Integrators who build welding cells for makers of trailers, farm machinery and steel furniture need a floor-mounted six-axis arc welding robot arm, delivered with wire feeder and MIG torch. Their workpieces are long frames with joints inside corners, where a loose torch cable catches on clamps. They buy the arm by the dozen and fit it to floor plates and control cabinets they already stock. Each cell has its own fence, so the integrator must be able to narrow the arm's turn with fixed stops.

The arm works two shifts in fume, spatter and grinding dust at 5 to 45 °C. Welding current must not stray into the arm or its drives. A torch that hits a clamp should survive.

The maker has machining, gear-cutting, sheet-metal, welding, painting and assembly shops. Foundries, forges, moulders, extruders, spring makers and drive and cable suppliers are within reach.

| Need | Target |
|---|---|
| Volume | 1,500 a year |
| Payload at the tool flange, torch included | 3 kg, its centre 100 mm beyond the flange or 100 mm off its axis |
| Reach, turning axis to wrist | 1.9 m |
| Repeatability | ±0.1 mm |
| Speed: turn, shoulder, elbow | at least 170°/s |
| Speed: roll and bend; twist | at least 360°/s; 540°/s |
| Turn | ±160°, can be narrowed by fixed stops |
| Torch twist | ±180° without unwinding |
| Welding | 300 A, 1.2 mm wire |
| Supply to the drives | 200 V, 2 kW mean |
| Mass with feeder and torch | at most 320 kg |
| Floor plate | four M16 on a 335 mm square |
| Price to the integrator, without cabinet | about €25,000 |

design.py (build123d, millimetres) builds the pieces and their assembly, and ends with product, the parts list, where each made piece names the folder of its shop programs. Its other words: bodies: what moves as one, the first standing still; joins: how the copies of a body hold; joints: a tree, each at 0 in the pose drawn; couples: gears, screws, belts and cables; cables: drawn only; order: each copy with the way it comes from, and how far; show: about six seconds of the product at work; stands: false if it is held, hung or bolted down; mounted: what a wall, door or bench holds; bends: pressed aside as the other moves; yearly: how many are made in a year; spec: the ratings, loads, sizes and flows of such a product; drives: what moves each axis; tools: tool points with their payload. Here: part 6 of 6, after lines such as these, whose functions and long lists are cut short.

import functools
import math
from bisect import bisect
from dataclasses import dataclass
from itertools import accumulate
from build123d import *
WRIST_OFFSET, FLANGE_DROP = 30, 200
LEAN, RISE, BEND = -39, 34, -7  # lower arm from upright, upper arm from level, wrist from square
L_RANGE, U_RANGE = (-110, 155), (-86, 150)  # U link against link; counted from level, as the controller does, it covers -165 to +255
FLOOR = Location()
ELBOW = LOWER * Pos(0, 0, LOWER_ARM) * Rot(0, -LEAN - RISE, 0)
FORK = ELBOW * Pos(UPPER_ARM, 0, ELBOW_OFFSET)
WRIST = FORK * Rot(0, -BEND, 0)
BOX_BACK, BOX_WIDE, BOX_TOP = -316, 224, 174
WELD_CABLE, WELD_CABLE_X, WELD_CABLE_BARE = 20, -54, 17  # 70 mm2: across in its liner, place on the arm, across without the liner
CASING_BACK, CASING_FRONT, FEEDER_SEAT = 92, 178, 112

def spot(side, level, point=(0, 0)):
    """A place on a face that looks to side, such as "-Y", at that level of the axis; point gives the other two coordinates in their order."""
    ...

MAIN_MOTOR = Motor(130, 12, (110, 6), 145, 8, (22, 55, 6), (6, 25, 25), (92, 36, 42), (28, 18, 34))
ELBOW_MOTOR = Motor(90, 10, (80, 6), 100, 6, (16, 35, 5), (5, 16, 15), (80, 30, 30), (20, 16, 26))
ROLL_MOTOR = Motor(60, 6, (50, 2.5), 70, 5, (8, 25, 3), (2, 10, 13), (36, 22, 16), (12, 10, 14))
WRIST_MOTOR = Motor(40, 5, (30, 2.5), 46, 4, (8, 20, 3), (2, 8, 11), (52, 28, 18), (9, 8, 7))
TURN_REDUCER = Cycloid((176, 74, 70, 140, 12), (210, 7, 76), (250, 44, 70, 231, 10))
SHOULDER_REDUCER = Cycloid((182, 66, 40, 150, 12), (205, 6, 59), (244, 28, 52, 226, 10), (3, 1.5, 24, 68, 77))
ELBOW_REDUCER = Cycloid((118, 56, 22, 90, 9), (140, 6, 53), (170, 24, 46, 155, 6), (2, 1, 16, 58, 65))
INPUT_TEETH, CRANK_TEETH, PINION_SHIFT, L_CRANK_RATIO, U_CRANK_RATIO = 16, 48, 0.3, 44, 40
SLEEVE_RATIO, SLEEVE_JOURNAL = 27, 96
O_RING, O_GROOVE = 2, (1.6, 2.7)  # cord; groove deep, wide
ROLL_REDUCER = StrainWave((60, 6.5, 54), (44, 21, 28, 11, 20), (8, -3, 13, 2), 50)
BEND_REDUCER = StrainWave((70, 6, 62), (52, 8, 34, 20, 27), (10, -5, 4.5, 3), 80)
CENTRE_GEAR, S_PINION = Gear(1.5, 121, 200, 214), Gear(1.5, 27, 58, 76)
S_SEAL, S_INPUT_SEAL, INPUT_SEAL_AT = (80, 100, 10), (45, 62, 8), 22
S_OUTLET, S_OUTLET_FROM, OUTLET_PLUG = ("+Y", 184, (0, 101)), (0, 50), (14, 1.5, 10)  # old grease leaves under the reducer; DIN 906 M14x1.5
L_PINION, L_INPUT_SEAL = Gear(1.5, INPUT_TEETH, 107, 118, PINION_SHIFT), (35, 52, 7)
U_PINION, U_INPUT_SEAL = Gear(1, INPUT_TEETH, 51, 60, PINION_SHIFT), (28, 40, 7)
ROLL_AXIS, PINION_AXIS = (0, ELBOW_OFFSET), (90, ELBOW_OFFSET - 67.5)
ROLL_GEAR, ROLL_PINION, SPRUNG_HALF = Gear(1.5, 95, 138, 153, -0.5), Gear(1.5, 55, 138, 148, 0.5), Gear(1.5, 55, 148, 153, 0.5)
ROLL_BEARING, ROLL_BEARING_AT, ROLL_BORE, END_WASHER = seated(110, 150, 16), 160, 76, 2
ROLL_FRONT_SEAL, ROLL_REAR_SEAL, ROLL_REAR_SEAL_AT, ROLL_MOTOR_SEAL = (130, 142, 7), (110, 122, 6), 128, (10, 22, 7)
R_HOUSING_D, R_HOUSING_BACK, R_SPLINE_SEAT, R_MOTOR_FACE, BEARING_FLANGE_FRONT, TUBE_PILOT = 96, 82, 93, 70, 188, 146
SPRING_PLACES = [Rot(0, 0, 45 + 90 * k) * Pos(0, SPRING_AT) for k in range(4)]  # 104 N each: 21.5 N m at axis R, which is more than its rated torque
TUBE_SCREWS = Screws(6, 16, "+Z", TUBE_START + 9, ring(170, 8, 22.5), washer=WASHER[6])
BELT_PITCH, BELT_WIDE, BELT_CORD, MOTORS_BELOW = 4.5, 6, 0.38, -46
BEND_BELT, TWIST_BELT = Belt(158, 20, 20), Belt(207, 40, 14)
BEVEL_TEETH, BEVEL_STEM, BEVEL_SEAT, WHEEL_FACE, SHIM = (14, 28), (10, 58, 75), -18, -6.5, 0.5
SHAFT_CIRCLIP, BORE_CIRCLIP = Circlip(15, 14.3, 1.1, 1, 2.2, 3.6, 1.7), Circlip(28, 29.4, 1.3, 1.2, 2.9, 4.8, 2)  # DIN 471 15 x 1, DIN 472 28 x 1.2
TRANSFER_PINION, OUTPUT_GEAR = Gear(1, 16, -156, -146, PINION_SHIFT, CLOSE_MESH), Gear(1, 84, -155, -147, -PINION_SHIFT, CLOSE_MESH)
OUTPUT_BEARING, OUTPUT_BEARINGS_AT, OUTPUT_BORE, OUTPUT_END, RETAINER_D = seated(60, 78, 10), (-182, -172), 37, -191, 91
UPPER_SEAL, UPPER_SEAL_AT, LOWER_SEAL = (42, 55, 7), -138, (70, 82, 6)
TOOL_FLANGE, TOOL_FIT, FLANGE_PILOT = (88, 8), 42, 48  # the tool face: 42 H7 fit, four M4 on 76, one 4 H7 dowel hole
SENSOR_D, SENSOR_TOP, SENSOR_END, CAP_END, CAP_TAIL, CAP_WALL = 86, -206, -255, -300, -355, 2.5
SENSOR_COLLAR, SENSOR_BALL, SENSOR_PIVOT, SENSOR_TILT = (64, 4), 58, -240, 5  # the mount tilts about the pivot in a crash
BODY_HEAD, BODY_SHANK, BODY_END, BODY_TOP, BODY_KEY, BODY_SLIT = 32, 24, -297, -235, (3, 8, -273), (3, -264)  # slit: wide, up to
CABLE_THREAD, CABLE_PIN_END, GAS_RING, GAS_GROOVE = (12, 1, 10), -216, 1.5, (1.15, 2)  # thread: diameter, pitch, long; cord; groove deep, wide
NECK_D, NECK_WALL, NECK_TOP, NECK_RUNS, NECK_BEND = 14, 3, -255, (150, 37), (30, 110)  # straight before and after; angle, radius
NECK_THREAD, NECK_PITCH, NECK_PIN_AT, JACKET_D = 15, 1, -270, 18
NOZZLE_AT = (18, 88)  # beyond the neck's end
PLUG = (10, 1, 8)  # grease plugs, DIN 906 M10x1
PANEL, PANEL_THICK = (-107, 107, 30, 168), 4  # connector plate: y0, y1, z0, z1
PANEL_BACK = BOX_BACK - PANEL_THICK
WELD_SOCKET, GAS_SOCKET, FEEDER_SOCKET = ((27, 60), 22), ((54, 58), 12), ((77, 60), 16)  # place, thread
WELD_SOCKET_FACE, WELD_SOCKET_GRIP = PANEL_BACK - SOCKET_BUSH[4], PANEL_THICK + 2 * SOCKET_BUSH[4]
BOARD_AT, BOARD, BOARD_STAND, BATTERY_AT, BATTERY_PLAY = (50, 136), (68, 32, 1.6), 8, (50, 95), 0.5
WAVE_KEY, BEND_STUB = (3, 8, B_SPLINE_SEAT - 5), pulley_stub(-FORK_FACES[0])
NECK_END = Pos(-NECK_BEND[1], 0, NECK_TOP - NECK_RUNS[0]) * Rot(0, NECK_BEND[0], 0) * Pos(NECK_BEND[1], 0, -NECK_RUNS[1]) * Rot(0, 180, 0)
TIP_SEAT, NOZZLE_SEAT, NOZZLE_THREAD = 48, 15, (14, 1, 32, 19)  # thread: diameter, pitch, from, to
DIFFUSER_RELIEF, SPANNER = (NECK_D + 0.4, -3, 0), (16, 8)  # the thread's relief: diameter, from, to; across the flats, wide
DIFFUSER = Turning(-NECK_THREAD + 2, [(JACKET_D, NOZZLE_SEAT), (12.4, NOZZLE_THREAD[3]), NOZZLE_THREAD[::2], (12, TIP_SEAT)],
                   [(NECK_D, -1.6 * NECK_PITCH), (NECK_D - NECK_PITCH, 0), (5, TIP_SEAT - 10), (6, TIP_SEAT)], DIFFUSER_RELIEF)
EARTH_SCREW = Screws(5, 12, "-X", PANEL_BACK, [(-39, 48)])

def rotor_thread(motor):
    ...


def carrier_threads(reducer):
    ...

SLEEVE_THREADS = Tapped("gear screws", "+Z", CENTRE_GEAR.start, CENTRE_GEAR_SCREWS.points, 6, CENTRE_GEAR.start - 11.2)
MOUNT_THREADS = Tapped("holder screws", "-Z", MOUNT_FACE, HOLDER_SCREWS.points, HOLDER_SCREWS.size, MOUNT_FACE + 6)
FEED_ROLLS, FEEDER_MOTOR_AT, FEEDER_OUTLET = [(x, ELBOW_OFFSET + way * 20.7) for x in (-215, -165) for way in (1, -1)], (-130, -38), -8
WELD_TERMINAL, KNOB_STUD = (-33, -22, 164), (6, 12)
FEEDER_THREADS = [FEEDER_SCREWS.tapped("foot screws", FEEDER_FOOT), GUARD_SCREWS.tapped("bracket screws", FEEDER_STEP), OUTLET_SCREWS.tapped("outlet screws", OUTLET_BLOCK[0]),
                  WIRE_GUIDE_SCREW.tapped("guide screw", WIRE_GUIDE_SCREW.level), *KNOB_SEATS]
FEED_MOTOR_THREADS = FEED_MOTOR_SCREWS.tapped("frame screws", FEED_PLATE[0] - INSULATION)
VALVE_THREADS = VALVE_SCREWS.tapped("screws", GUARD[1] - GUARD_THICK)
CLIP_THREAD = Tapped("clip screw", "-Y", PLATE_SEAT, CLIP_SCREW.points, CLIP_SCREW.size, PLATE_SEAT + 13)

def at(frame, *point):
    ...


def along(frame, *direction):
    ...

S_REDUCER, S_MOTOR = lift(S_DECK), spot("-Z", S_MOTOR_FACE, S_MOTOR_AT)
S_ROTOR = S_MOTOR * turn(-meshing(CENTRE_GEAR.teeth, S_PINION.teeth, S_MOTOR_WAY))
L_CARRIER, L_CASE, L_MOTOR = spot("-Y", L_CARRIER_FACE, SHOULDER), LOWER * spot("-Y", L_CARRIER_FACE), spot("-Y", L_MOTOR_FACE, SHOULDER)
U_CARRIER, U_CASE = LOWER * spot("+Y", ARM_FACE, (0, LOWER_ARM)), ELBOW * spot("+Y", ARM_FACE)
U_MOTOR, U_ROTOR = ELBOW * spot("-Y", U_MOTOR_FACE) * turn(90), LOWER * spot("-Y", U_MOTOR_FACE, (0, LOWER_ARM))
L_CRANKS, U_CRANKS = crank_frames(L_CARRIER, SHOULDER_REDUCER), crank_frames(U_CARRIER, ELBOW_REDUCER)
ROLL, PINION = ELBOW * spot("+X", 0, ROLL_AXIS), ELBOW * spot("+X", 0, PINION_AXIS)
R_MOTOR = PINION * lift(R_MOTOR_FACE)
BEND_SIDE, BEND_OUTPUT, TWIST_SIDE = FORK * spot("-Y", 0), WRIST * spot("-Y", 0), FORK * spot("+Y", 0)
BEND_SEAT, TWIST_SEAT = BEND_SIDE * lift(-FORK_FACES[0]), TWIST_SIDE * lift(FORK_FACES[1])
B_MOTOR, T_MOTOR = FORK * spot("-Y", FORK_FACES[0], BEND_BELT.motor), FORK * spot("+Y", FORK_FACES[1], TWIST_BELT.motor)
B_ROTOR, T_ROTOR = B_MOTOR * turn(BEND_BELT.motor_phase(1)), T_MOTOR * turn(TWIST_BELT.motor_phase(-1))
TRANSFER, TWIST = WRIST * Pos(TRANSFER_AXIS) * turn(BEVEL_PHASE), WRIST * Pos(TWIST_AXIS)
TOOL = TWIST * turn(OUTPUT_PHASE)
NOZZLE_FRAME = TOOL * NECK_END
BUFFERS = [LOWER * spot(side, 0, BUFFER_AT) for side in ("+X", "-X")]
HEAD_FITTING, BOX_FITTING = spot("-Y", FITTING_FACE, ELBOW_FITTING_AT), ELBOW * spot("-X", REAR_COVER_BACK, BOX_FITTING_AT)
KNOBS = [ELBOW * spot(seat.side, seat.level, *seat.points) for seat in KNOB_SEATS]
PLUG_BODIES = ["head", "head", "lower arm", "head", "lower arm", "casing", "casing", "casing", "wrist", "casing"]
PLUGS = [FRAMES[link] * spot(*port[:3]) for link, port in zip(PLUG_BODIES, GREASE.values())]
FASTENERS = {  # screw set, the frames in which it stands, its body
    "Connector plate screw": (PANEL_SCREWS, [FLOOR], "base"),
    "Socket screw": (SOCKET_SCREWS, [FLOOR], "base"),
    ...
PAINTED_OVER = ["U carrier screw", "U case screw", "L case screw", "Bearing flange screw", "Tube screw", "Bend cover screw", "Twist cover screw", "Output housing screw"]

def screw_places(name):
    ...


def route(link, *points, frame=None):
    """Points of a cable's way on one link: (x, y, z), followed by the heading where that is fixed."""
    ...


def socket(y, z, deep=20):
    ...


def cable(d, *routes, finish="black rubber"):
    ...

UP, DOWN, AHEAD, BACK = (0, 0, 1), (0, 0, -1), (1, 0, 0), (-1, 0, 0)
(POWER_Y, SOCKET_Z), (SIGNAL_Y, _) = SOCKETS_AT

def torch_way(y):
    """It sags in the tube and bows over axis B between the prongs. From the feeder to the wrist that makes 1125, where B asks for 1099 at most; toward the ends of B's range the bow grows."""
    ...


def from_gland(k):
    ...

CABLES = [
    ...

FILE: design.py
    cable(26, route("casing", (FEEDER_OUTLET, *ROLL_AXIS, *AHEAD), (CASING_BACK + 12, *ROLL_AXIS, *AHEAD)), torch_way(0), route("torch", (0, 0, CABLE_PIN_END, *DOWN))),  # current, gas and wire
    cable(4, route("torch", (0, 0, CABLE_PIN_END, *DOWN), (0, 0, NECK_TOP - NECK_RUNS[0], *DOWN)),
          route("torch", (0, 0, -NECK_RUNS[1], *UP), (0, 0, TIP_SEAT - 8, *UP), frame=NOZZLE_FRAME), finish="bright steel"),  # the liner, which leads the wire to the contact tip
    cable(3, from_gland(11), torch_way(15), route("flange", (0, TOOL_FIT / 2, SENSOR_TOP - 12, 0, 1, -1))),  # shock sensor
    cable(3, route("base", (BOX_BACK + WELD_CABLE / 2, BATTERY_AT[0] + 27, BATTERY_AT[1], 0, 1, 0), (-294, 86, 108), (-286, 76, 126), (BOX_BACK + BOARD_STAND + BOARD[2], 66, BOARD_AT[1], *BACK))),
    cable(3, route("base", (BOX_BACK + BOARD_STAND + BOARD[2], 32, BOARD_AT[1], *AHEAD), (-278, 10, 130), (PANEL_BACK + 20, SIGNAL_Y, SOCKET_Z + 24, *BACK))),
    cable(3, socket(POWER_Y + 10, SOCKET_Z - 28), route("base", (-286, -46, 59), (PANEL_BACK + EARTH_SCREW.length, *EARTH_SCREW.points[0], *BACK)), finish="green plastic"),
]

# ---------------------------------------------------------------- product
BLUE, STEEL, ZINC, ALUMINIUM, BLACK = "#1a78f0 paint", "bright steel", "zinc steel", "aluminium", "black paint"
A356, ALLOY, GEAR_STEEL, SHAFT_STEEL, SHEET = "aluminium A356", "aluminium 6061-T6", "alloy steel 42CrMo4", "steel C45", "steel DC01"
MADE = {
    "Base": ("cast iron", BLUE), "Turning head": ("cast iron", BLUE), "Lower arm": (A356, BLUE), "Elbow casing": (A356, BLUE), "Extension tube": (A356, BLUE),
    "Fork": (A356, BLUE), "Bend cover": (A356, BLUE), "Twist cover": (A356, BLUE), "Wrist body": (A356, BLUE),
    "S input gear": (GEAR_STEEL, STEEL), "L input gear": (GEAR_STEEL, STEEL), "U input gear": (GEAR_STEEL, STEEL), "Centre gear": (GEAR_STEEL, STEEL),
    "Cable tube": (SHAFT_STEEL, "blackened steel"), "Roll shaft": (SHAFT_STEEL, BLUE), "Roll gear": (GEAR_STEEL, STEEL), "Bearing flange": (SHAFT_STEEL, BLUE),
    "Roll pinion": (GEAR_STEEL, STEEL), "Sprung pinion half": (GEAR_STEEL, STEEL), "Backlash spring": ("spring steel", STEEL), "Roll reducer housing": (ALLOY, ALUMINIUM),
    "Roll motor plate": (ALLOY, ALUMINIUM), "Torch cable guide": ("acetal (POM)", "black plastic"),
    "Bend pulley": (ALLOY, ALUMINIUM), "Twist pulley": (ALLOY, ALUMINIUM), "Twist motor pulley": (ALLOY, ALUMINIUM), "Flywheel": ("free-cutting steel 11SMnPb30", "blackened steel"),
    "Bend hub": (SHAFT_STEEL, STEEL), "Bend input shaft": (GEAR_STEEL, STEEL), "Bend input housing": (ALLOY, ALUMINIUM), "Twist input housing": ("aluminium 7075-T6", ALUMINIUM),
    "Twist input shaft": (GEAR_STEEL, STEEL), "Transfer shaft": (GEAR_STEEL, STEEL),
    "Twist output gear": (GEAR_STEEL, STEEL), "Hollow shaft": (GEAR_STEEL, STEEL), "Bearing retainer": (SHAFT_STEEL, STEEL), "Ring spacer": (SHAFT_STEEL, STEEL), "Output housing": (ALLOY, BLUE),
    "Tool flange": (SHAFT_STEEL, "nickel"), "Torch insulator": ("acetal (POM)", "#e4e2da plastic"), "Torch cap": ("silicone", "black rubber"),
    "Torch holder": ("phenolic laminate", "#6b4226 plastic"), "Torch body": ("brass C360", "brass"), "Torch neck": ("copper", "copper"), "Gas diffuser": ("brass C360", "brass"),
    "Connector plate": (SHEET, ZINC), "Tray lid": (SHEET, ZINC), "Harness plate": (SHEET, ZINC), "Elbow cover": (SHEET, BLUE), "Wrist motor plate": (SHEET, ZINC),
    "Rim washer": (SHEET, ZINC), "End washer": (SHEET, ZINC), "Twist shim": (SHEET, STEEL), "Cable saddle": (SHEET, ZINC), "Feeder bracket": ("mild steel S235", ZINC), "Valve bracket": (SHEET, ZINC),
    "Feeder insulator": ("acetal (POM)", "black plastic"), "Motor insulator": ("acetal (POM)", "black plastic"), "Valve insulator": ("acetal (POM)", "black plastic"),
    "Lead stay": (SHEET, ZINC), "Lead seal": ("rubber NBR", "black rubber"), "Battery board": ("FR4", "green plastic"),
}
MOTOR_PARTS = {"stator": (0.55, BLACK), "brake": (0.17, BLACK), "encoder": (0.05, "black plastic"), "plugs": (0.008, ALUMINIUM), "rotor": (0.222, STEEL)}  # share of the mass, finish
BEARINGS = {  # name as sold, grams, and for each copy its shaft and its housing
    "Roll bearing": ("crossed roller bearing 110 x 150 x 16, split outer ring", 850, [("Roll shaft-1", "Elbow casing-1")]),
    "Pinion rear bearing": ("deep groove ball bearing 6906 C3, 30 x 47 x 9", 50, [("Roll pinion-1", "Roll reducer housing-1")]),
    "Pinion front bearing": ("deep groove ball bearing 6905 C3, 25 x 42 x 9", 42, [("Roll pinion-1", "Elbow casing-1")]),
    "Wrist bearing": ("thin section bearing 60 x 78 x 10, radial, sealed, C3, 11.4 kN", 103, [("Bend hub-1", "Fork-1")]),
    "Output bearing": ("angular contact ball bearing 71812 AC, 60 x 78 x 10, 25 degrees, of a pair matched back to back (DB) with light preload", 100, [("Hollow shaft-1", "Output housing-1")] * 2),
    "Nose bearing": ("deep groove ball bearing 688 C3, 8 x 16 x 5", 4, [("Bend input shaft-1", "Bend hub-1")]),
    "Shaft bearing": ("deep groove ball bearing 6902 2RS C3, 15 x 28 x 7", 16, [("Bend input shaft-1", "Bend input housing-1")]),
    "Transfer bearing": ("deep groove ball bearing 6902 C4, open, 15 x 28 x 7", 15, [("Transfer shaft-1", "Wrist body-1")]),  # grease passes it, from the bevels to the spur gears
    "Ear bearing": ("thin section bearing 6811 2RS C3, 55 x 72 x 9", 83, [("Twist input housing-1", "Wrist body-1")]),
    "Twist bearing": ("deep groove ball bearing 6804 2RS C3, 20 x 32 x 7", 18, [("Twist input shaft-1", "Twist input housing-1")] * 2),
    "Lower needle bearing": ("needle roller bearing NA4902 with inner ring, 15 x 28 x 13", 34, [("Transfer shaft-1", "Wrist body-1")]),
    "Upper needle bearing": ("needle roller bearing RNA4901, 16 x 24 x 13", 26, [("Transfer shaft-1", "Wrist body-1")]),
}
SEALS = {  # size, housing
    "S centre seal": (S_SEAL, "Turning head-1"), "S input seal": (S_INPUT_SEAL, "Turning head-1"), "L input seal": (L_INPUT_SEAL, "Turning head-1"),
    "U input seal": (U_INPUT_SEAL, "Elbow casing-1"), "Roll front seal": (ROLL_FRONT_SEAL, "Bearing flange-1"), "Roll rear seal": (ROLL_REAR_SEAL, "Elbow casing-1"),
    "Roll motor seal": (ROLL_MOTOR_SEAL, "Roll motor plate-1"), "Output upper seal": (UPPER_SEAL, "Wrist body-1"), "Output lower seal": (LOWER_SEAL, "Output housing-1"),
}
SEAL_RUBBER = {name: "FKM" if "input" in name else "NBR" for name in SEALS}  # the input seals run at the speed of the large motors


def thread(male, d, pitch, start, end):
    return {"male": male, "d": d, "pitch": pitch, "from": [0, 0, start], "to": [0, 0, end]}


def threads(*features):
    return [{"male": False, "d": f.d, "pitch": f.pitch, "from": at(spot(f.side, f.level, p)), "to": at(spot(f.side, f.floor, p))} for f in features for p in f.points]


def bought(name, grams, finish=STEEL, material="steel", tapped=None):
    return {"bought": name, "material": material, "finish": finish, "grams": grams, **({"threads": tapped} if tapped else {})}


def unit(name, parts):
    return {piece: bought(name, *facts) for piece, facts in parts.items()}


def servomotor(prefix, motor, rating, grams):
    name = f"AC servo motor 200 V {rating}, with 24 V spring brake and absolute encoder"
    return {f"{prefix} motor {part}": bought(name, round(share * grams), finish, tapped=part == "rotor" and threads(rotor_thread(motor))) for part, (share, finish) in MOTOR_PARTS.items()}


def round_socket(piece, name, d, grams, grip=PANEL_THICK):
    return unit(name, {piece: (grams, "brass", "brass", [thread(True, d, 1, 0, -grip - 8)]), f"{piece} nut": (0.4 * d, "brass", "brass", [thread(False, d, 1, -grip, -grip - 5)])})


def o_ring(reducer):
    return bought(f"O-ring NBR {reducer.case[0] - 5} x {O_RING}", 2, "black rubber", "rubber NBR")


def first(*names):
    return [f"{name}-1" for name in names]


def copies(name, count=None):
    return [f"{name}-{k + 1}" for k in range(count or len(screw_places(name)))]


def washer_name(screw):
    return screw.replace("screw", "washer")


def washer_copies(name):
    return [washer_name(screw) for screw in copies(name) if FASTENERS[name][0].washer]


def motor_case(prefix, k=1):
    return [f"{prefix} motor {part}-{k}" for part in MOTOR_PARTS if part != "rotor"]


def rings(name, k=1):
    return [f"{name} inner-{k}", f"{name} outer-{k}"]


FEEDER = first("Feeder frame", "Feeder motor", "Pressure knob", "Latch knob", "Feeder outlet", "Outlet boot", "Wire guide", "Feeder coupling", "Motor insulator", "Valve insulator") + copies("Motor bush", 3)
PIECES = {
    **{name: {"folder": name.lower().replace(" ", "_"), "material": material, "finish": finish} for name, (material, finish) in MADE.items()},
    **{name: {"bought": f"{s.standard} M{s.size}x{s.length}", **({"finish": BLUE} if name in PAINTED_OVER else {})} for name, (s, _, _) in FASTENERS.items()},
    **{washer_name(name): {"bought": f"{s.washer[0]} M{s.size}", **({"finish": BLUE} if name in PAINTED_OVER else {})} for name, (s, _, _) in FASTENERS.items() if s.washer},
    **{f"{name} {side}": bought(sold, round(share * grams, 1), "ground steel", "bearing steel") for name, (sold, grams, _) in BEARINGS.items() for side, share in (("inner", 0.35), ("outer", 0.65))},
    **{name: bought("rotary shaft seal {} x {} x {}, type A, {}".format(*size, SEAL_RUBBER[name].lower()), round(size[1] / 4), "black rubber", f"rubber {SEAL_RUBBER[name]}") for name, (size, _) in SEALS.items()},
    **servomotor("Main", MAIN_MOTOR, "1.3 kW, 8.3 N m, up to 4000 rpm", 8600),
    **servomotor("Elbow", ELBOW_MOTOR, "450 W, 2.9 N m, up to 4500 rpm", 4200),
    **servomotor("Roll", ROLL_MOTOR, "100 W flat, 0.32 N m, up to 6000 rpm", 750),
    **servomotor("Wrist", WRIST_MOTOR, "100 W, 0.32 N m, up to 6000 rpm", 600),
    **unit("hollow cycloidal reducer, size 100, 27 to 1, 980 N m, with main bearings", {
        "S reducer carrier": (8200, STEEL, "alloy steel", threads(carrier_threads(TURN_REDUCER))), "S reducer case": (8000,), "S reducer input": (2600, STEEL, "alloy steel", threads(SLEEVE_THREADS)),
        "S tube seal": (20, "black rubber", "rubber NBR")}),
    **unit("two-stage cycloidal reducer, size 110, 132 to 1, 1080 N m, with main bearings", {
        "L reducer carrier": (9300, STEEL, "alloy steel", threads(carrier_threads(SHOULDER_REDUCER))), "L reducer case": (6700, BLUE), "L reducer crank": (440,)}),
    **unit("two-stage cycloidal reducer, size 42, 121 to 1, 410 N m, with main bearings", {
        "U reducer carrier": (3400, STEEL, "alloy steel", threads(carrier_threads(ELBOW_REDUCER))), "U reducer case": (3000, BLUE), "U reducer crank": (140,)}),
    **unit("strain wave reducer, size 17 with keyed hub, ratio 50, 16 N m", {"R circular spline": (75,), "R flexspline": (30,), "R wave generator": (45,)}),
    **unit("strain wave reducer, flat component set 20, 80 to 1, 24 N m", {"B circular spline": (70,), "B flexspline": (25,), "B wave generator": (45,)}),
    "S O-ring": o_ring(TURN_REDUCER), "L O-ring": o_ring(SHOULDER_REDUCER), "U O-ring": o_ring(ELBOW_REDUCER),
    **{name: bought(f"round-ended shaft key to DIN 6885, {w} wide, {long} long", round(w * w * long * 0.0075, 1)) for name, (w, long, _) in
       {"Main key": MAIN_MOTOR.key, "Elbow key": ELBOW_MOTOR.key, "Roll key": ROLL_MOTOR.key, "Small key": WRIST_MOTOR.key, "Wave key": WAVE_KEY, "Torch key": BODY_KEY}.items()},
    "Carrier dowel": bought("diamond locating pin, straight, hardened, 8 p6 x 20, head f7, 10 long", 6.2, "ground steel"), "Fork dowel": {"bought": "ISO2338 6x16"}, "Tube dowel": {"bought": "ISO2338 5x12"},
    "Flange dowel": bought("diamond locating pin, straight, hardened, 4 p6 x 10, head f7, 4 long", 0.8, "ground steel"),
    "Fork diamond pin": bought("diamond locating pin, straight, hardened, 6 p6 x 16, head f7, 7 long", 2.9, "ground steel"),
    "Torch dowel": {"bought": "ISO2338 4x10"}, "Neck pin": {"bought": "ISO2338 3x6"},
    "Insulating washer": bought("insulating shoulder washer for M6, laminate, 20 x 4, collar 7.7 x 5.8", 1.7, "#6b4226 plastic", "phenolic laminate"),
    "Motor bush": bought("insulating shoulder washer for M6, laminate, 18 x 4, collar 7.7 x 15.8", 1.6, "#6b4226 plastic", "phenolic laminate"),
    "Sensor bush": bought("insulating shoulder washer for M4, laminate, 9.6 x 1.6, collar 5.8 x 4.8", 0.2, "#6b4226 plastic", "phenolic laminate"),
    "Bevel pinion": bought("straight bevel pinion with shank, module 1, 14 teeth, case-hardened, lapped with its wheel", 20, "ground steel", "alloy steel"),
    "Bevel wheel": bought("straight bevel wheel, module 1, 28 teeth, bore 8 with keyway, case-hardened, lapped with its pinion", 22, "ground steel", "alloy steel"),
    "Wheel shim": bought("shim ring 8 x 14 x 0.5, picked for the mesh", 0.4), "Pinion shim": bought("shim ring 20 x 26 x 0.5, picked for the mesh", 0.8),
    **{name: {**bought(f"circlip {standard} {clip.d} x {clip.thick}", grams, "blackened steel", "spring steel"), "flexible": True}
       for name, standard, clip, grams in (("Shaft circlip", "DIN 471", SHAFT_CIRCLIP, 0.7), ("Bore circlip", "DIN 472", BORE_CIRCLIP, 1.8))},
    "Stop buffer": bought("buffer block 54 x 28 x 28, cast polyurethane 70 Shore D, counterbored for two M5", 46, BLUE, "polyurethane"),
    "Outlet plug": bought("taper screw plug DIN906 M14x1.5, steel, hexagon socket 7", 10, ZINC, "mild steel S235", [thread(True, *OUTLET_PLUG[:2], 0, -OUTLET_PLUG[2])]),
    "Dome grommet": bought("slit rubber cable plug for a 72 mm hole, one cable of 17", 70, "black rubber", "rubber"),
    "Tray grommet": bought("slit rubber grommet for a 42 mm hole, 4 mm panel, four leads", 16, "black rubber", "rubber"),
    "Harness clip": bought("open snap-in clip for a 40 sleeve, mouth 34, with M5 foot", 16, "black plastic", "PA6", threads(CLIP_THREAD)),
    "Cross pin": bought("spring pin ISO8752 3 x 18", 0.6, "blackened steel", "spring steel"),
    "Earth nut": {"bought": "ISO4032 M5"},
    "Shoulder screw": bought("low head shoulder screw 5 x 5, M4", 2.8, "blackened steel", tapped=[thread(True, 4, 0.7, -5.1, -13.1)]),
    "Grease plug": bought("taper screw plug DIN906 M10x1, steel, hexagon socket 5", 3.9, ZINC, "mild steel S235", [thread(True, *PLUG[:2], 0, -PLUG[2])]),
    "Standoff": bought("board pillar M3, 8 high, with stud", 1.8, "brass", "brass", [thread(True, 3, 0.5, 0, -PANEL_THICK), thread(False, 3, 0.5, BOARD_STAND, 2)]),
    "Battery": bought("encoder backup battery 3.6 V, primary cell ER17500 in a case, with lead and plug", 28, "white plastic", "steel"),
    "Lever socket": bought("heavy-duty connector, bulkhead socket 10 B for a lever-locked plug, 42 poles (pins) 250 V 10 A and earth", 150, "grey paint", "aluminium"),
    "Signal socket": bought("heavy-duty connector, bulkhead socket 6 B for a lever-locked plug, 24 poles (pins) and screen", 120, "grey paint", "aluminium"),
    **round_socket("Welding socket", "insulated welding current panel socket 350 A, M22x1", WELD_SOCKET[1], 95, WELD_SOCKET_GRIP),
    "Socket bush": bought("insulating shoulder washer for M22, laminate, 32 x 3, collar 26 x 1.9", 2.1, "#6b4226 plastic", "phenolic laminate"),
    **round_socket("Gas coupling", "bulkhead push-in coupling for 8 mm hose, M12x1", GAS_SOCKET[1], 24),
    **round_socket("Feeder socket", "circular connector, panel socket, 8 poles 5 A, M16x1", FEEDER_SOCKET[1], 22),
    "Grommet": bought("rubber grommet for a 42 mm hole, 4 mm panel", 8, "black rubber", "rubber"),
    "Cable liner": bought("slit rubber cable sleeve 17, 32 long", 4, "black rubber", "rubber"),
    "Harness elbow": bought("flanged elbow for a woven sleeve 40, with multipole connector", 140, "black plastic", "PA6"),
    "Harness gland": bought("flanged gland for a woven sleeve 40, with multipole connector", 95, "black plastic", "PA6"),
    **unit("torch shock sensor, spring-seated, tilts 5 degrees from 12 N m, 24 V break contact", {
        "Shock sensor": (490, ALUMINIUM, "aluminium"), "Sensor mount": (130, ALUMINIUM, "aluminium", threads(MOUNT_THREADS))}),
    "Torch cable pin": bought("power pin M12x1 of the torch cable, 350 A", 70, "brass", "brass", [thread(True, *CABLE_THREAD[:2], BODY_TOP, BODY_TOP - CABLE_THREAD[2])]),
    "Gas O-ring": bought(f"O-ring FKM {NECK_D} x {GAS_RING}", 0.2, "black rubber", "rubber FKM"),
    "Neck jacket": bought("glass-braided silicone sleeving 14 x 2, 250 C", 22, "black rubber", "silicone"),
    "Contact tip": bought("MIG contact tip M6 for 1.2 mm wire", 18, "copper", "copper", [thread(True, 6, 1, TIP_SEAT, TIP_SEAT - 8)]),
    **unit("MIG gas nozzle 13 with its insulating bush, screw-on M14x1", {
        "Gas nozzle": (75, "nickel", "copper"), "Nozzle insulator": (3, "#e4e2da plastic", "phenolic laminate", [thread(False, *NOZZLE_THREAD[:2], NOZZLE_SEAT, NOZZLE_THREAD[2])])}),
    "Torch cable boot": bought("rubber boot of the torch cable, for a 46 mm hole", 20, "black rubber", "rubber"),
    "Feeder frame": bought("four-roll wire feed plate, with rolls for 1.2 mm wire", 2300, "#b9bcb4 paint", "aluminium", threads(*FEEDER_THREADS)),
    **unit("wire feed gear motor 24 V 80 W, with insulating coupling", {"Feeder motor": (2100, BLACK, "steel", threads(FEED_MOTOR_THREADS)), "Feeder coupling": (2.3, "white plastic", "PA6")}),
    "Wire guide": bought("wire guide tube (capillary tube) 5 x 2, 140 long, pointed, for 1.2 mm wire", 19, "brass", "brass"),
    "Outlet boot": bought("insulating rubber boot of the torch connector block", 34, "black rubber", "rubber"),
    "Feeder outlet": bought("torch connector block 350 A", 720, "brass", "brass"),
    **{name: bought(f"{name.lower()} of the feed plate, M6", grams, "black plastic", "PA6", [thread(True, KNOB_STUD[0], 1, 0, -KNOB_STUD[1])]) for name, grams in (("Pressure knob", 35), ("Latch knob", 14))},
    "Gas valve": bought("gas solenoid valve 24 V 5 W", 210, "black plastic", "brass", threads(VALVE_THREADS)),
}
PIECES["Upper needle bearing inner"]["bought"] = "hardened inner ring IR 12 x 16 x 13"
PIECES["Torch neck"]["threads"] = [{**thread(True, NECK_D, NECK_PITCH, 0, 0), "from": at(NECK_END, 0, 0, -NECK_THREAD), "to": at(NECK_END)}]
PIECES["Gas diffuser"]["threads"] = [thread(False, NECK_D, NECK_PITCH, DIFFUSER.start, DIFFUSER_RELIEF[1]), thread(False, 6, 1, TIP_SEAT, TIP_SEAT - 10), thread(True, *NOZZLE_THREAD)]
for belt_name, sizes in (("Bend belt", BEND_BELT), ("Twist belt", TWIST_BELT)):
    sold_as = f"timing belt S4.5M, 6 wide, endless, {sizes.teeth * BELT_PITCH:.0f} long, {sizes.teeth} teeth"
    PIECES[belt_name] = {**bought(sold_as, round(sizes.teeth * 0.07), "black rubber", "rubber"), "flexible": True}

BODIES = {
    "base": first("Base", "Connector plate", "Welding socket", "Welding socket nut", "Gas coupling", "Gas coupling nut", "Feeder socket", "Feeder socket nut", "Battery board", "Battery",
                  "Earth nut", "Cable saddle", "Cable tube", "Carrier dowel", "S reducer carrier", "Lever socket", "Signal socket", "Outlet plug") + copies("Standoff", 2) + copies("Socket bush", 2),
    "head": first("Turning head", "S reducer case", "S O-ring", "L reducer carrier", "Tray lid", "Lead stay", "Tray grommet", "Dome grommet", "Cable liner", "Harness elbow")
            + motor_case("Main") + motor_case("Main", 2) + ["Cable saddle-2", "Carrier dowel-2"],
    "lower arm": first("Lower arm", "L reducer case", "L O-ring", "U reducer carrier") + copies("Stop buffer", 2) + copies("Harness plate", 2) + copies("Harness clip", 2)
                 + ["Cable liner-2", "Cable liner-3", "Cable saddle-3", "Cable saddle-4", "Carrier dowel-3"],
    "casing": first("Elbow casing", "U reducer case", "U O-ring", "Bearing flange", "Roll reducer housing", "R circular spline", "Roll motor plate", "Elbow cover", "Torch cable guide", "Harness gland",
                    "Feeder bracket", "Feeder insulator", "Valve bracket", "Gas valve") + motor_case("Elbow") + motor_case("Roll") + FEEDER + copies("Insulating washer", 6) + first("Grommet"),
    "upper arm": first("Roll shaft", "Roll gear", "Extension tube", "Tube dowel", "Fork", "Bend belt", "Twist belt", "Bend cover", "Twist cover", "B circular spline", "Bend input housing",
                       "Twist input housing", "Twist shim", "Lead seal", "Fork dowel", "Fork diamond pin") + copies("Wrist motor plate", 2) + motor_case("Wrist") + motor_case("Wrist", 2),
    "wrist": first("Wrist body", "Bend hub", "B flexspline", "Bearing retainer", "Output housing", "Torch cable boot", "Bore circlip"),
    "flange": first("Hollow shaft", "Twist output gear", "Flange dowel", "Tool flange", "Torch insulator", "Shock sensor") + copies("Sensor bush", 4) + copies("Torch dowel", 2),
    "torch": first("Sensor mount", "Torch holder", "Torch cap", "Torch body", "Torch key", "Torch cable pin", "Torch neck", "Neck pin", "Neck jacket", "Gas diffuser", "Contact tip", "Gas nozzle",
                   "Nozzle insulator") + copies("Gas O-ring", 2) + ["Torch dowel-3"],
    "S centre gear": first("S reducer input", "S tube seal", "Centre gear"),
    "S rotor": first("Main motor rotor", "Main key", "S input gear"),
    "L rotor": ["Main motor rotor-2", "Main key-2", "L input gear-1"],
    "U rotor": first("Elbow motor rotor", "Elbow key", "U input gear"),
    **{f"{axis} crank {k + 1}": [f"{axis} reducer crank-{k + 1}"] for axis, cranks in (("L", L_CRANKS), ("U", U_CRANKS)) for k in range(len(cranks))},
    "R pinion": first("Roll pinion", "Sprung pinion half", "R flexspline") + copies("Backlash spring", len(SPRING_PLACES)) + copies("Shoulder screw", 2),
    "R rotor": first("Roll motor rotor", "Roll key", "R wave generator", "End washer"),
    "B rotor": first("Wrist motor rotor", "Small key", "Bend pulley", "Rim washer"),
    "B input": first("Bend input shaft", "Wave key", "B wave generator") + ["Small key-3", "Bend pulley-2", "Rim washer-2"],
    "T rotor": first("Twist motor pulley", "Flywheel") + ["Wrist motor rotor-2", "Small key-2"],
    "T input": first("Twist input shaft", "Bevel pinion", "Cross pin", "Pinion shim", "Twist pulley") + ["Small key-4", "Rim washer-3"],
    "T transfer": first("Transfer shaft", "Bevel wheel", "Ring spacer", "Wheel shim", "Shaft circlip") + ["Small key-5", "End washer-2"],
}
PRESSED = [  # the first sits in or on the second; seals are drawn as fitted, without their oversize
    *[(ring_copy, seat) for name, (_, _, seats) in BEARINGS.items() for k, pair in enumerate(seats) for ring_copy, seat in zip(rings(name, k + 1), pair)],
    *[(f"{name}-1", housing) for name, (_, housing) in SEALS.items()],
]
SLIDING = first("Nose bearing inner", "Ear bearing inner", "Pinion front bearing inner")  # push fits, so that nothing is pressed home through the balls
for link, members in BODIES.items():
    members += [piece for piece, seat in PRESSED if seat in members]
    members += [screw for name, (_, _, owner) in FASTENERS.items() if owner == link for screw in copies(name) + washer_copies(name)]
    members += [f"Grease plug-{k + 1}" for k, owner in enumerate(PLUG_BODIES) if owner == link]
PRESSED += [  # keys (P9), dowels (m6) and the spring pin are tapped in, and drawn at their nominal sizes
    ("Cable tube-1", "Base-1"), ("Carrier dowel-1", "Base-1"), ("Carrier dowel-2", "Turning head-1"), ("Carrier dowel-3", "Lower arm-1"), ("Tube dowel-1", "Roll shaft-1"),
    ("Fork dowel-1", "Fork-1"), ("Fork diamond pin-1", "Fork-1"), ("Flange dowel-1", "Hollow shaft-1"), ("Main key-1", "Main motor rotor-1"), ("Main key-2", "Main motor rotor-2"),
    ("Elbow key-1", "Elbow motor rotor-1"), ("Roll key-1", "Roll motor rotor-1"), ("Small key-1", "Wrist motor rotor-1"), ("Small key-2", "Wrist motor rotor-2"),
    ("Small key-3", "Bend input shaft-1"), ("Small key-4", "Twist input shaft-1"), ("Small key-5", "Transfer shaft-1"), ("Wave key-1", "Bend input shaft-1"),
    ("B wave generator-1", "Bend input shaft-1"), ("Bevel pinion-1", "Twist input shaft-1"), ("Cross pin-1", "Twist input shaft-1"), ("Torch cable boot-1", "Wrist body-1"),
    ("Torch dowel-1", "Tool flange-1"), ("Torch dowel-2", "Shock sensor-1"), ("Torch dowel-3", "Sensor mount-1"), ("Torch key-1", "Torch body-1"), ("Torch body-1", "Torch holder-1"),
    ("Neck pin-1", "Torch neck-1"), ("Nozzle insulator-1", "Gas nozzle-1"), ("Neck jacket-1", "Torch neck-1"), ("Torch cap-1", "Neck jacket-1"), ("Dome grommet-1", "Turning head-1"), ("Lead seal-1", "Fork-1"),
    ("Outlet boot-1", "Feeder outlet-1"),
]
SNAPPED = [("Shaft circlip-1", "Transfer shaft-1"), ("Bore circlip-1", "Wrist body-1")]


def hinge(name, on, moves, frame, level, way=1, span=None):
    return {"name": name, "type": "hinge", "on": on, "moves": moves, "at": at(frame, 0, 0, level), "axis": along(frame, 0, 0, way), **({"range": list(span)} if span else {})}


def spinning(name, on, frame, level=0):
    return hinge(name, on, name, frame, level)


ELBOW_NOW = LEAN + RISE  # the upper arm's angle above square to the lower arm
JOINTS = [
    hinge("S", "base", "head", S_REDUCER, 40, 1, (-180, 180)),
    hinge("L", "head", "lower arm", L_CARRIER, 33, -1, [end - LEAN for end in L_RANGE]),
    hinge("U", "lower arm", "casing", U_CARRIER, 30, -1, [end - ELBOW_NOW for end in U_RANGE]),  # the controller also keeps the torch off the head
    hinge("R", "casing", "upper arm", ROLL, ROLL_BEARING_AT + 8, 1, (-150, 150)),
    hinge("B", "upper arm", "wrist", BEND_SIDE, 0, 1, (-45 - BEND, 180 - BEND)),
    hinge("T", "wrist", "flange", TWIST, OUTPUT_BEARINGS_AT[1], 1, (-200, 200)),
    {**hinge("Crash tilt", "flange", "torch", TOOL, SENSOR_PIVOT), "type": "ball", "holds_by": first("Shock sensor", "Sensor mount"),
     "range": {way: [-SENSOR_TILT, SENSOR_TILT] for way in ("tilt", "lean", "turn")}},
    spinning("S centre gear", "head", FLOOR, 180), spinning("S rotor", "head", S_MOTOR), spinning("L rotor", "head", L_MOTOR), spinning("U rotor", "casing", U_MOTOR),
    *[spinning(f"L crank {k + 1}", "head", frame, 50) for k, frame in enumerate(L_CRANKS)],
    *[spinning(f"U crank {k + 1}", "lower arm", frame, 42) for k, frame in enumerate(U_CRANKS)],
    spinning("R pinion", "casing", PINION, 150), spinning("R rotor", "casing", PINION, R_MOTOR_FACE),
    spinning("B input", "upper arm", BEND_SEAT, 6), spinning("B rotor", "upper arm", B_MOTOR),
    spinning("T transfer", "wrist", TRANSFER, -90), spinning("T rotor", "upper arm", T_MOTOR),
    spinning("T input", "wrist", TWIST_SEAT),  # it lies on axis B, and its angle counts from the wrist
]


def couple(follows, drive, ratio, follower, driver, **more):
    return {"follows": follows, "drive": drive, **({"ratio": ratio} if ratio else {}), "between": [follower, driver], **more}


FIRST_STAGE = CRANK_TEETH / INPUT_TEETH
COUPLES = [
    couple("S centre gear", "S", -SLEEVE_RATIO, "S reducer input-1", "S reducer carrier-1", unit=True),
    couple("S rotor", "S centre gear", CENTRE_GEAR.teeth / S_PINION.teeth, "S input gear-1", "Centre gear-1"),
    *[couple(f"L crank {k + 1}", "L", -L_CRANK_RATIO, f"L reducer crank-{k + 1}", "L reducer case-1", unit=True) for k in range(len(L_CRANKS))],
    couple("L rotor", "L crank 1", -FIRST_STAGE, "L input gear-1", "L reducer crank-1"),
    *[couple(f"U crank {k + 1}", "U", -U_CRANK_RATIO, f"U reducer crank-{k + 1}", "U reducer case-1", unit=True) for k in range(len(U_CRANKS))],
    couple("U rotor", "U crank 1", FIRST_STAGE + 1 / U_CRANK_RATIO, "U input gear-1", "U reducer crank-1"),
    couple("R pinion", "R", -ROLL_GEAR.teeth / ROLL_PINION.teeth, "Roll pinion-1", "Roll gear-1"),
    couple("R rotor", "R pinion", -ROLL_REDUCER.ratio, "R wave generator-1", "R flexspline-1", unit=True),
    couple("B input", "B", -BEND_REDUCER.ratio, "B wave generator-1", "B flexspline-1", unit=True),
    couple("B rotor", "B input", None, "Bend pulley-1", "Bend pulley-2", belt="Bend belt-1"),
    couple("T transfer", "T", -OUTPUT_GEAR.teeth / TRANSFER_PINION.teeth, "Transfer shaft-1", "Twist output gear-1"),
    couple("T input", "T transfer", BEVEL_TEETH[1] / BEVEL_TEETH[0], "Bevel pinion-1", "Bevel wheel-1"),
    couple("T rotor", "T input", None, "Twist motor pulley-1", "Twist pulley-1", belt="Twist belt-1"),
]


def drive(joint, prefix, k, rated, peak, speed, **more):
    return {"joint": joint, "by": [f"{prefix} motor stator-{k}", f"{prefix} motor rotor-{k}"], "rated": rated, "peak": peak, "speed": speed, "brake": True, **more}


DRIVES = [  # motor torque x ratio x efficiency, and no more than the reducer bears; rated holds weight and payload, peak speeds them up
    drive("S", "Main", 1, 800, 2240, 197),  # 8.3 x 121 x 0.8
    drive("L", "Main", 2, 875, 2450, 175),  # 8.3 x 132 x 0.8
    drive("U", "Elbow", 1, 280, 840, 210),  # 2.9 x 121 x 0.8
    drive("R", "Roll", 1, 19.9, 58, 410),  # 0.32 x 86.4 x 0.72
    drive("B", "Wrist", 1, 18, 51, 410),  # 0.32 x 80 x 0.72
    drive("T", "Wrist", 2, 8, 24, 610, **{"with": "B"}),  # 0.32 x 30 x 0.87
]


def put(names, frame=None, way=1, travel=0):
    """A step of the assembly: the copies come along the frame's z (or against it, or along a given direction)."""
    names = [names if names[0] == "@" or names[-1].isdigit() else f"{names}-1"] if isinstance(names, str) else names
    return {"put": names, **({"from": along(frame, *(way if isinstance(way, tuple) else (0, 0, way))), "travel": travel} if frame else {})}


def screw_in(name, room=40):
    return put(copies(name), screw_places(name)[0], 1, FASTENERS[name][0].length + room)


def on_washers(name, room=40):
    step = screw_in(name, room)
    return {**step, "put": washer_copies(name)}, step


def group(name, *steps):
    return {"group": name, "steps": list(steps)}


def keyed_motor(prefix, k, key, frame):
    return [put(motor_case(prefix, k) + [f"{prefix} motor rotor-{k}"]), put(key, frame, AHEAD, 80)]


ORDER = [
    # base and axis S, on an open stand, since the carrier's screws go in from below
    put("Base"), put(first("Cable tube", "Carrier dowel"), FLOOR, 1, 120),
    group("connector panel", put("Connector plate"), put("Socket bush-1", FLOOR, BACK, 20), put("Socket bush-2", FLOOR, AHEAD, 20),
          put(first("Lever socket", "Signal socket", "Welding socket", "Gas coupling", "Feeder socket"), FLOOR, BACK, 40),
          put(first("Welding socket nut", "Gas coupling nut", "Feeder socket nut") + copies("Standoff", 2), FLOOR, AHEAD, 40), screw_in("Socket screw"), screw_in("Earth screw"),
          put("Earth nut", FLOOR, AHEAD, 30), put("Battery board", FLOOR, AHEAD, 30), screw_in("Board screw"), put("Battery", FLOOR, AHEAD, 30), put("Cable saddle", FLOOR, AHEAD, 40), screw_in("Battery saddle screw")),
    group("S reducer", put(first("S reducer carrier", "S reducer case", "S reducer input", "S tube seal")), put("S O-ring", FLOOR, 1, 70), put("Centre gear", FLOOR, 1, 60), screw_in("Centre gear screw")),
    group("head", put("Turning head"), put("S centre seal", FLOOR, -1, 70), put("S input seal", FLOOR, 1, 420), put("L input seal", L_MOTOR, -1, 260),
          put("@S reducer", FLOOR, -1, 80), screw_in("S case screw")),
    put("@head", FLOOR, 1, 150), screw_in("S carrier screw", 100),
    group("S motor", *keyed_motor("Main", 1, "Main key-1", S_ROTOR), put("S input gear", S_MOTOR, 1, 60), screw_in("S input screw")),
    put("@S motor", FLOOR, 1, 470), screw_in("S motor screw", 360),
    # axis L
    group("L reducer", put(first("L reducer carrier", "L reducer case") + copies("L reducer crank", len(L_CRANKS))), put("L O-ring", L_CASE, 1, 40)),
    group("lower arm", put("Lower arm"), put("Carrier dowel-3", U_CARRIER, 1, 40), put("@L reducer", L_CASE, -1, 60), screw_in("L case screw"),
          *[put(names, place, 1, 60) for k, place in enumerate(BUFFERS) for names in (f"Stop buffer-{k + 1}", copies("Buffer screw")[2 * k:2 * k + 2])]),
    put("Carrier dowel-2", L_CARRIER, 1, 180), put("@lower arm", L_CARRIER, 1, 180), screw_in("L carrier screw", 240),
    group("L motor", *keyed_motor("Main", 2, "Main key-2", L_MOTOR), put("L input gear", L_MOTOR, 1, 60), screw_in("L input screw")),
    put("@L motor", L_MOTOR, -1, 360), screw_in("L motor screw", 220),
    # axis R, built into the casing on the bench
    group("sealed flange", put("Bearing flange"), put("Roll front seal", ROLL, 1, 20)),
    group("roll output", put("Roll shaft"), put("Tube dowel", ROLL, 1, 30), put("@sealed flange", ROLL, -1, 40), put(rings("Roll bearing"), ROLL, -1, 40), put("Roll gear", ROLL, -1, 30),
          screw_in("Roll gear screw")),

    # the sprung half is laid on the slack springs and wound up by a pin spanner that pivots on the hub, until the setting pin goes through both halves; then the shoulder screws go in
    group("split pinion", put("Roll pinion"), put(copies("Backlash spring", len(SPRING_PLACES)), PINION, 1, 40), put("Sprung pinion half", PINION, 1, 40), put(copies("Shoulder screw", 2), PINION, 1, 40)),
    group("R motor", *keyed_motor("Roll", 1, "Roll key-1", R_MOTOR), put("Roll motor plate", PINION, 1, 40), screw_in("R motor screw", 70), put("Roll motor seal", PINION, 1, 40),
          put("R wave generator", PINION, 1, 30), put("End washer", PINION, 1, 20), screw_in("R wave screw")),
    group("roll drive", put("Roll reducer housing"), put(rings("Pinion rear bearing"), PINION, 1, 30), put("@split pinion", PINION, 1, 40), put("R flexspline", PINION, -1, 50),
          screw_in("R flexspline screw"), put("R circular spline", PINION, -1, 30), screw_in("R spline screw"), put("@R motor", PINION, -1, 40), screw_in("R plate screw", 80)),
    group("U reducer", put(first("U reducer carrier", "U reducer case") + copies("U reducer crank", len(U_CRANKS))), put("U O-ring", U_CASE, 1, 40)),
    # the roll drive slides into mesh by hand, its teeth pinned in line; an M4 rod then draws the setting pin out through the roll drain
    group("elbow", put("Elbow casing"), put("U input seal", U_MOTOR, -1, 200), put("Roll rear seal", ROLL, 1, 70), put(rings("Pinion front bearing"), PINION, -1, 290),
          put("@roll output", ROLL, 1, 80), screw_in("Bearing flange screw"), put("@roll drive", PINION, -1, 290), screw_in("R housing screw", 190), put("@U reducer", U_CASE, -1, 190),
          screw_in("U case screw", 130)),
    # axis U
    put("@elbow", U_CARRIER, 1, 160), *on_washers("U carrier screw", 80),
    group("U motor", *keyed_motor("Elbow", 1, "Elbow key-1", U_ROTOR), put("U input gear", U_MOTOR, 1, 50), screw_in("U input screw")),
    put("@U motor", U_MOTOR, -1, 260), screw_in("U motor screw", 190),
    group("elbow cover", put("Elbow cover"), put(["Torch cable guide-1", "Harness gland-1", "Grommet-1"], ROLL, -1, 40), screw_in("Guide screw"), screw_in("Harness gland screw")),
    # wrist, on the bench
    group("transfer shaft", put("Transfer shaft"), put(rings("Lower needle bearing"), TWIST, 1, 140), put(rings("Transfer bearing"), TWIST, 1, 130), put("Shaft circlip", TWIST, 1, 120),
          put("Upper needle bearing inner", TWIST, 1, 60), put("Ring spacer", TWIST, 1, 40), put("Wheel shim", TWIST, 1, 20), put("Small key-5", TRANSFER, AHEAD, 30)),
    # the output bearings go in with their outer rings' wide faces together; a sleeve backs the inner rings while the hollow shaft is pressed through
    group("twist output", put("Output housing"), put(rings("Output bearing"), TWIST, 1, 40), put(rings("Output bearing", 2), TWIST, 1, 30), put("Bearing retainer", TWIST, 1, 20),
          put("Output lower seal", TWIST, -1, 20), put("Hollow shaft", TWIST, -1, 40), put("Twist output gear", TWIST, 1, 20), screw_in("Output gear screw"), put("Flange dowel", TWIST, -1, 20),
          put("Tool flange", TWIST, -1, 20), screw_in("Tool flange screw")),
    group("wheel screw", put("Bevel wheel screw"), put("End washer-2", TWIST, -1, 15)),
    # the transfer shaft is pushed down onto both circlips before the wheel's shim is picked
    group("wrist", put("Wrist body"), put("Upper needle bearing outer", TWIST, -1, 140), put("@transfer shaft", TWIST, -1, 170), put("Bore circlip", TWIST, -1, 40),
          *[{"put": [name], "path": [along(WRIST, 0, 0, 12), along(WRIST, 0, 50, 0)]} for name in ("Bevel wheel-1", "@wheel screw")],  # in through the ear, in sight; the key goes through the grease port
          put(rings("Ear bearing"), TWIST_SIDE, 1, 30), put("Output upper seal", TWIST, -1, 40), put("@twist output", TWIST, -1, 40), screw_in("Output housing screw")),
    # fork with axes B and T
    group("bend hub", put("Bend hub"), put(rings("Wrist bearing"), BEND_SIDE, 1, 30), put(rings("Nose bearing"), BEND_SIDE, 1, 20)),
    group("wave shaft", put("Bend input shaft"), put(["Wave key-1", "Small key-3"], BEND_SIDE, AHEAD, 20), put("B wave generator", BEND_SIDE, -1, 30)),
    group("bend input", put("Bend input housing"), put(rings("Shaft bearing"), BEND_SIDE, -1, 20), put("@wave shaft", BEND_SIDE, -1, 40)),
    group("bevel shaft", put("Twist input shaft"), put("Bevel pinion", TWIST_SIDE, -1, 30), put("Cross pin", TWIST_SIDE, AHEAD, 30), put("Small key-4", TWIST_SIDE, AHEAD, 20),
          put("Pinion shim", TWIST_SIDE, 1, 40), put(rings("Twist bearing"), TWIST_SIDE, 1, 40)),
    # the shaft slips into the warmed housing with its first bearing; the second is pressed home by a sleeve that bears on both its rings
    group("twist input", put("Twist input housing"), put("@bevel shaft", TWIST_SIDE, -1, 60), put(rings("Twist bearing", 2), TWIST_SIDE, 1, 30)),
    group("B motor", *keyed_motor("Wrist", 1, "Small key-1", B_ROTOR), put("Wrist motor plate-1", B_MOTOR, 1, 30), screw_in("B motor screw", 100)),
    group("T motor", *keyed_motor("Wrist", 2, "Small key-2", T_ROTOR), put("Wrist motor plate-2", T_MOTOR, 1, 30), screw_in("T motor screw", 100)),
    group("upper arm", put("Fork"), put(first("Fork dowel", "Fork diamond pin"), ROLL, -1, 30), put("Extension tube", ROLL, -1, 30), *on_washers("Fork screw", 310),
          {"put": ["@bend hub"], "path": [along(FORK, 0, 30, 0), along(FORK, 120, 0, 0)]}, {"put": ["@wrist"], "path": [along(FORK, 0, 2.5, 0), along(FORK, 150, 0, 0)]},
          screw_in("Bend hub screw"), put("Twist shim", TWIST_SIDE, 1, 30), put("@twist input", TWIST_SIDE, 1, 50), screw_in("T housing screw"), put("B flexspline", BEND_SIDE, 1, 50), screw_in("B flexspline screw"),
          put("B circular spline", BEND_SIDE, 1, 40), put("@bend input", BEND_SIDE, 1, 50), screw_in("B housing screw"),
          # the wrist's cable is laid through the tube and the slot, and out of the tunnel's open ends; each motor is plugged in outside, and its leads are drawn back as it goes in
          put("@B motor", B_MOTOR, 1, 130), screw_in("B plate screw"), put("@T motor", T_MOTOR, 1, 130), screw_in("T plate screw"),
          put(copies("Bend pulley", 2), BEND_SIDE, 1, 40), put("Bend belt", BEND_SIDE, 1, 40), put(copies("Rim washer", 2), BEND_SIDE, 1, 30), screw_in("B motor pulley screw"), screw_in("B pulley screw"),
          put(first("Twist pulley", "Twist motor pulley"), TWIST_SIDE, 1, 40), put("Twist belt", TWIST_SIDE, 1, 40), put(["Rim washer-3", "Flywheel-1"], TWIST_SIDE, 1, 30),
          screw_in("T motor pulley screw"), screw_in("T pulley screw"),
          {"put": ["Lead seal-1"], "path": [along(FORK, 0, 0, 20), along(FORK, 30, 0, 0), along(FORK, 0, 0, 70)]}),
    put("@upper arm", ROLL, 1, 60),
    *[{"put": [name], "path": [along(ROLL, 0, 0, 40), along(ROLL, *p, 0)]} for screw, p in zip(copies("Tube screw"), TUBE_SCREWS.points) for name in (washer_name(screw), screw)],
    # the harness is drawn in and plugged while every cover is still off; the wrist's cable plugs into the gland, where it is parted to take the upper arm off
    put("Harness elbow", HEAD_FITTING, 1, 80), screw_in("Harness elbow screw"), {"put": ["Dome grommet-1"], "path": [[0, 0, 22], [-140, -20, 0]]},
    group("tray lid", put("Tray lid"), put("Tray grommet", FLOOR, 1, 20)), put("@tray lid", FLOOR, 1, 100), screw_in("Lid screw", 80), put("Lead stay", FLOOR, 1, 20), *on_washers("Stay screw", 200),
    put("Cable liner", FLOOR, 1, 80), put("Cable saddle-2", FLOOR, 1, 80), *on_washers("Lid saddle screw", 80),
    # the sleeve is drawn through the arm before it gets its end fittings; each clip goes in mouth first, and a pull on the sleeve at the arm's mouth snaps it home
    *[group(f"harness plate {k}", put(f"Harness plate-{k}"), put(f"Harness clip-{k}", L_CASE, -1, 20), put(f"Clip screw-{k}", L_CASE, 1, 30)) for k in (1, 2)],
    put("@harness plate 1", L_CASE, 1, 80), put("@harness plate 2", L_CASE, 1, 80), screw_in("Harness plate screw"),
    put(["Cable liner-2", "Cable liner-3"], L_CASE, 1, 40), put(["Cable saddle-3", "Cable saddle-4"], L_CASE, 1, 40), screw_in("Arm saddle screw"),
    put("@connector panel", FLOOR, BACK, 60), screw_in("Connector plate screw"), put("@elbow cover", ROLL, -1, 240), screw_in("Elbow cover screw", 200),
    # each axis is greased with its vent open, and is then plugged
    put("Outlet plug", spot(*S_OUTLET), 1, 40), screw_in("B inlet plug"), screw_in("B vent plug"), screw_in("T vent plug"),
    *[put(f"Grease plug-{k + 1}", place, 1, 200) for k, place in enumerate(PLUGS)],
    put("Bend cover", BEND_SIDE, 1, 50), screw_in("Bend cover screw"), put("Twist cover", TWIST_SIDE, 1, 50), screw_in("Twist cover screw"),
    # feeder and torch
    put("Feeder bracket", ELBOW, (-1, 0, 0.02), 200), screw_in("Bracket screw", 220),
    group("feeder", put("Feeder frame"), put("Wire guide", ROLL, 1, 130), put("Feeder outlet", ROLL, 1, 50), screw_in("Outlet screw"), screw_in("Wire guide screw"), put("Outlet boot", ROLL, 1, 60),
          put("Motor insulator", ELBOW, (0, -1, 0), 60), put(first("Feeder motor", "Feeder coupling"), ELBOW, (0, -1, 0), 70), put(copies("Motor bush", 3), ELBOW, (0, 1, 0), 60), *on_washers("Feed motor screw"),
          put("Pressure knob", KNOBS[0], 1, 30), put("Latch knob", KNOBS[1], 1, 30), put("Valve insulator", ELBOW, (0, -1, 0), 60), put("Valve bracket", ELBOW, (0, -1, 0), 60),
          put(copies("Insulating washer", 6)[4:], ELBOW, 1, 130), *on_washers("Valve bracket screw", 130), put("Gas valve", ELBOW, (0, -1, 0), 60), screw_in("Valve screw")),
    put("Feeder insulator", ELBOW, 1, 230), put("@feeder", ELBOW, 1, 230), put(copies("Insulating washer", 4), ELBOW, -1, 60), *on_washers("Feeder screw"),
    {"put": ["Torch cable boot-1"], "path": [along(WRIST, 0, 0, 20), along(WRIST, 90, 0, 0)]},
    group("sensor", put(first("Shock sensor", "Sensor mount")), put("Torch dowel-2", TOOL, 1, 20), put("Torch dowel-3", TOOL, -1, 20)),
    put("Torch dowel", TOOL, -1, 20), put("Torch insulator", TOOL, -1, 30), put("@sensor", TOOL, -1, 30), put(copies("Sensor bush", 4), TOOL, -1, 80), *on_washers("Sensor screw", 80),
    # the torch cable is pushed out through the sensor for its pin to be screwed in, and is then drawn back and clamped in the feeder's outlet
    group("torch holder", put("Torch body"), put("Torch key", TOOL, (0, 1, 0), 20), put("Gas O-ring", TOOL, -1, 50), put("Torch holder", TOOL, 1, 50), put("Gas O-ring-2", TOOL, 1, 20),
          put("Torch cable pin", TOOL, 1, 30)),
    put("@torch holder", TOOL, -1, 70), screw_in("Holder screw"),
    group("neck", put("Torch neck"), {"put": ["Neck jacket-1"], "along": "Torch neck-1"}, put("Neck pin", TOOL, BACK, 20)),
    put("@neck", TOOL, -1, 50), screw_in("Torch neck screw"), {"put": ["Torch cap-1"], "path": [along(TOOL, 0, 0, -130), along(NOZZLE_FRAME, 0, 0, 140)]},
    put("Gas diffuser", NOZZLE_FRAME, 1, 30), put("Contact tip", NOZZLE_FRAME, 1, 30), put(first("Gas nozzle", "Nozzle insulator"), NOZZLE_FRAME, 1, 120),
]

product = {
    "name": "Six-axis arc welding robot, 1.9 m reach, with wire feeder and MIG torch",
    "yearly": 1500,
    "pieces": PIECES,
    "bodies": BODIES,
    "joins": [[*pair, "press"] for pair in PRESSED if pair[0] not in SLIDING] + [[*pair, "snap"] for pair in SNAPPED],
    "joints": JOINTS,
    "couples": COUPLES,
    "bends": [first("Torch cap", "Shock sensor")],
    "drives": DRIVES,
    "tools": [{"on": "Tool flange-1", "at": at(TOOL, 0, 0, -FLANGE_DROP), "payload_kg": 3}],
    "cables": CABLES,
    "order": ORDER,
    "show": [
        {"move": {"S": -14, "L": 44, "U": -13, "R": -32, "B": 28, "T": -102}, "seconds": 1.4},
        {"move": {"S": -7, "L": 26, "U": -30, "R": -23, "B": 52, "T": -51}, "seconds": 0.9, "steady": True},
        {"move": {"S": 0, "L": 22, "U": -34, "R": 2, "B": 58, "T": 0}, "seconds": 0.9, "steady": True},
        {"move": {"S": 6, "L": 27, "U": -29, "R": 26, "B": 50, "T": 51}, "seconds": 0.9, "steady": True},
        {"move": {"S": 14, "L": 46, "U": -10, "R": 31, "B": 23, "T": 102}, "seconds": 0.9, "steady": True},
        {"move": {"S": 0, "L": 0, "U": 0, "R": 0, "B": 0, "T": 0}, "seconds": 1.4},
    ],
    "stands": False,
    "mounted": ["Base-1"],
    "spec": {"grams": 288000, "volts": 200, "watts": 2000,
             "flows": [{"of": "shielding gas", "bar": 0.2, "in": at(TOOL, 0, 0, CABLE_PIN_END - 2), "out": at(NOZZLE_FRAME, 5.3, 0, NOZZLE_AT[1] - 5), "bore": 1.5}]},
}
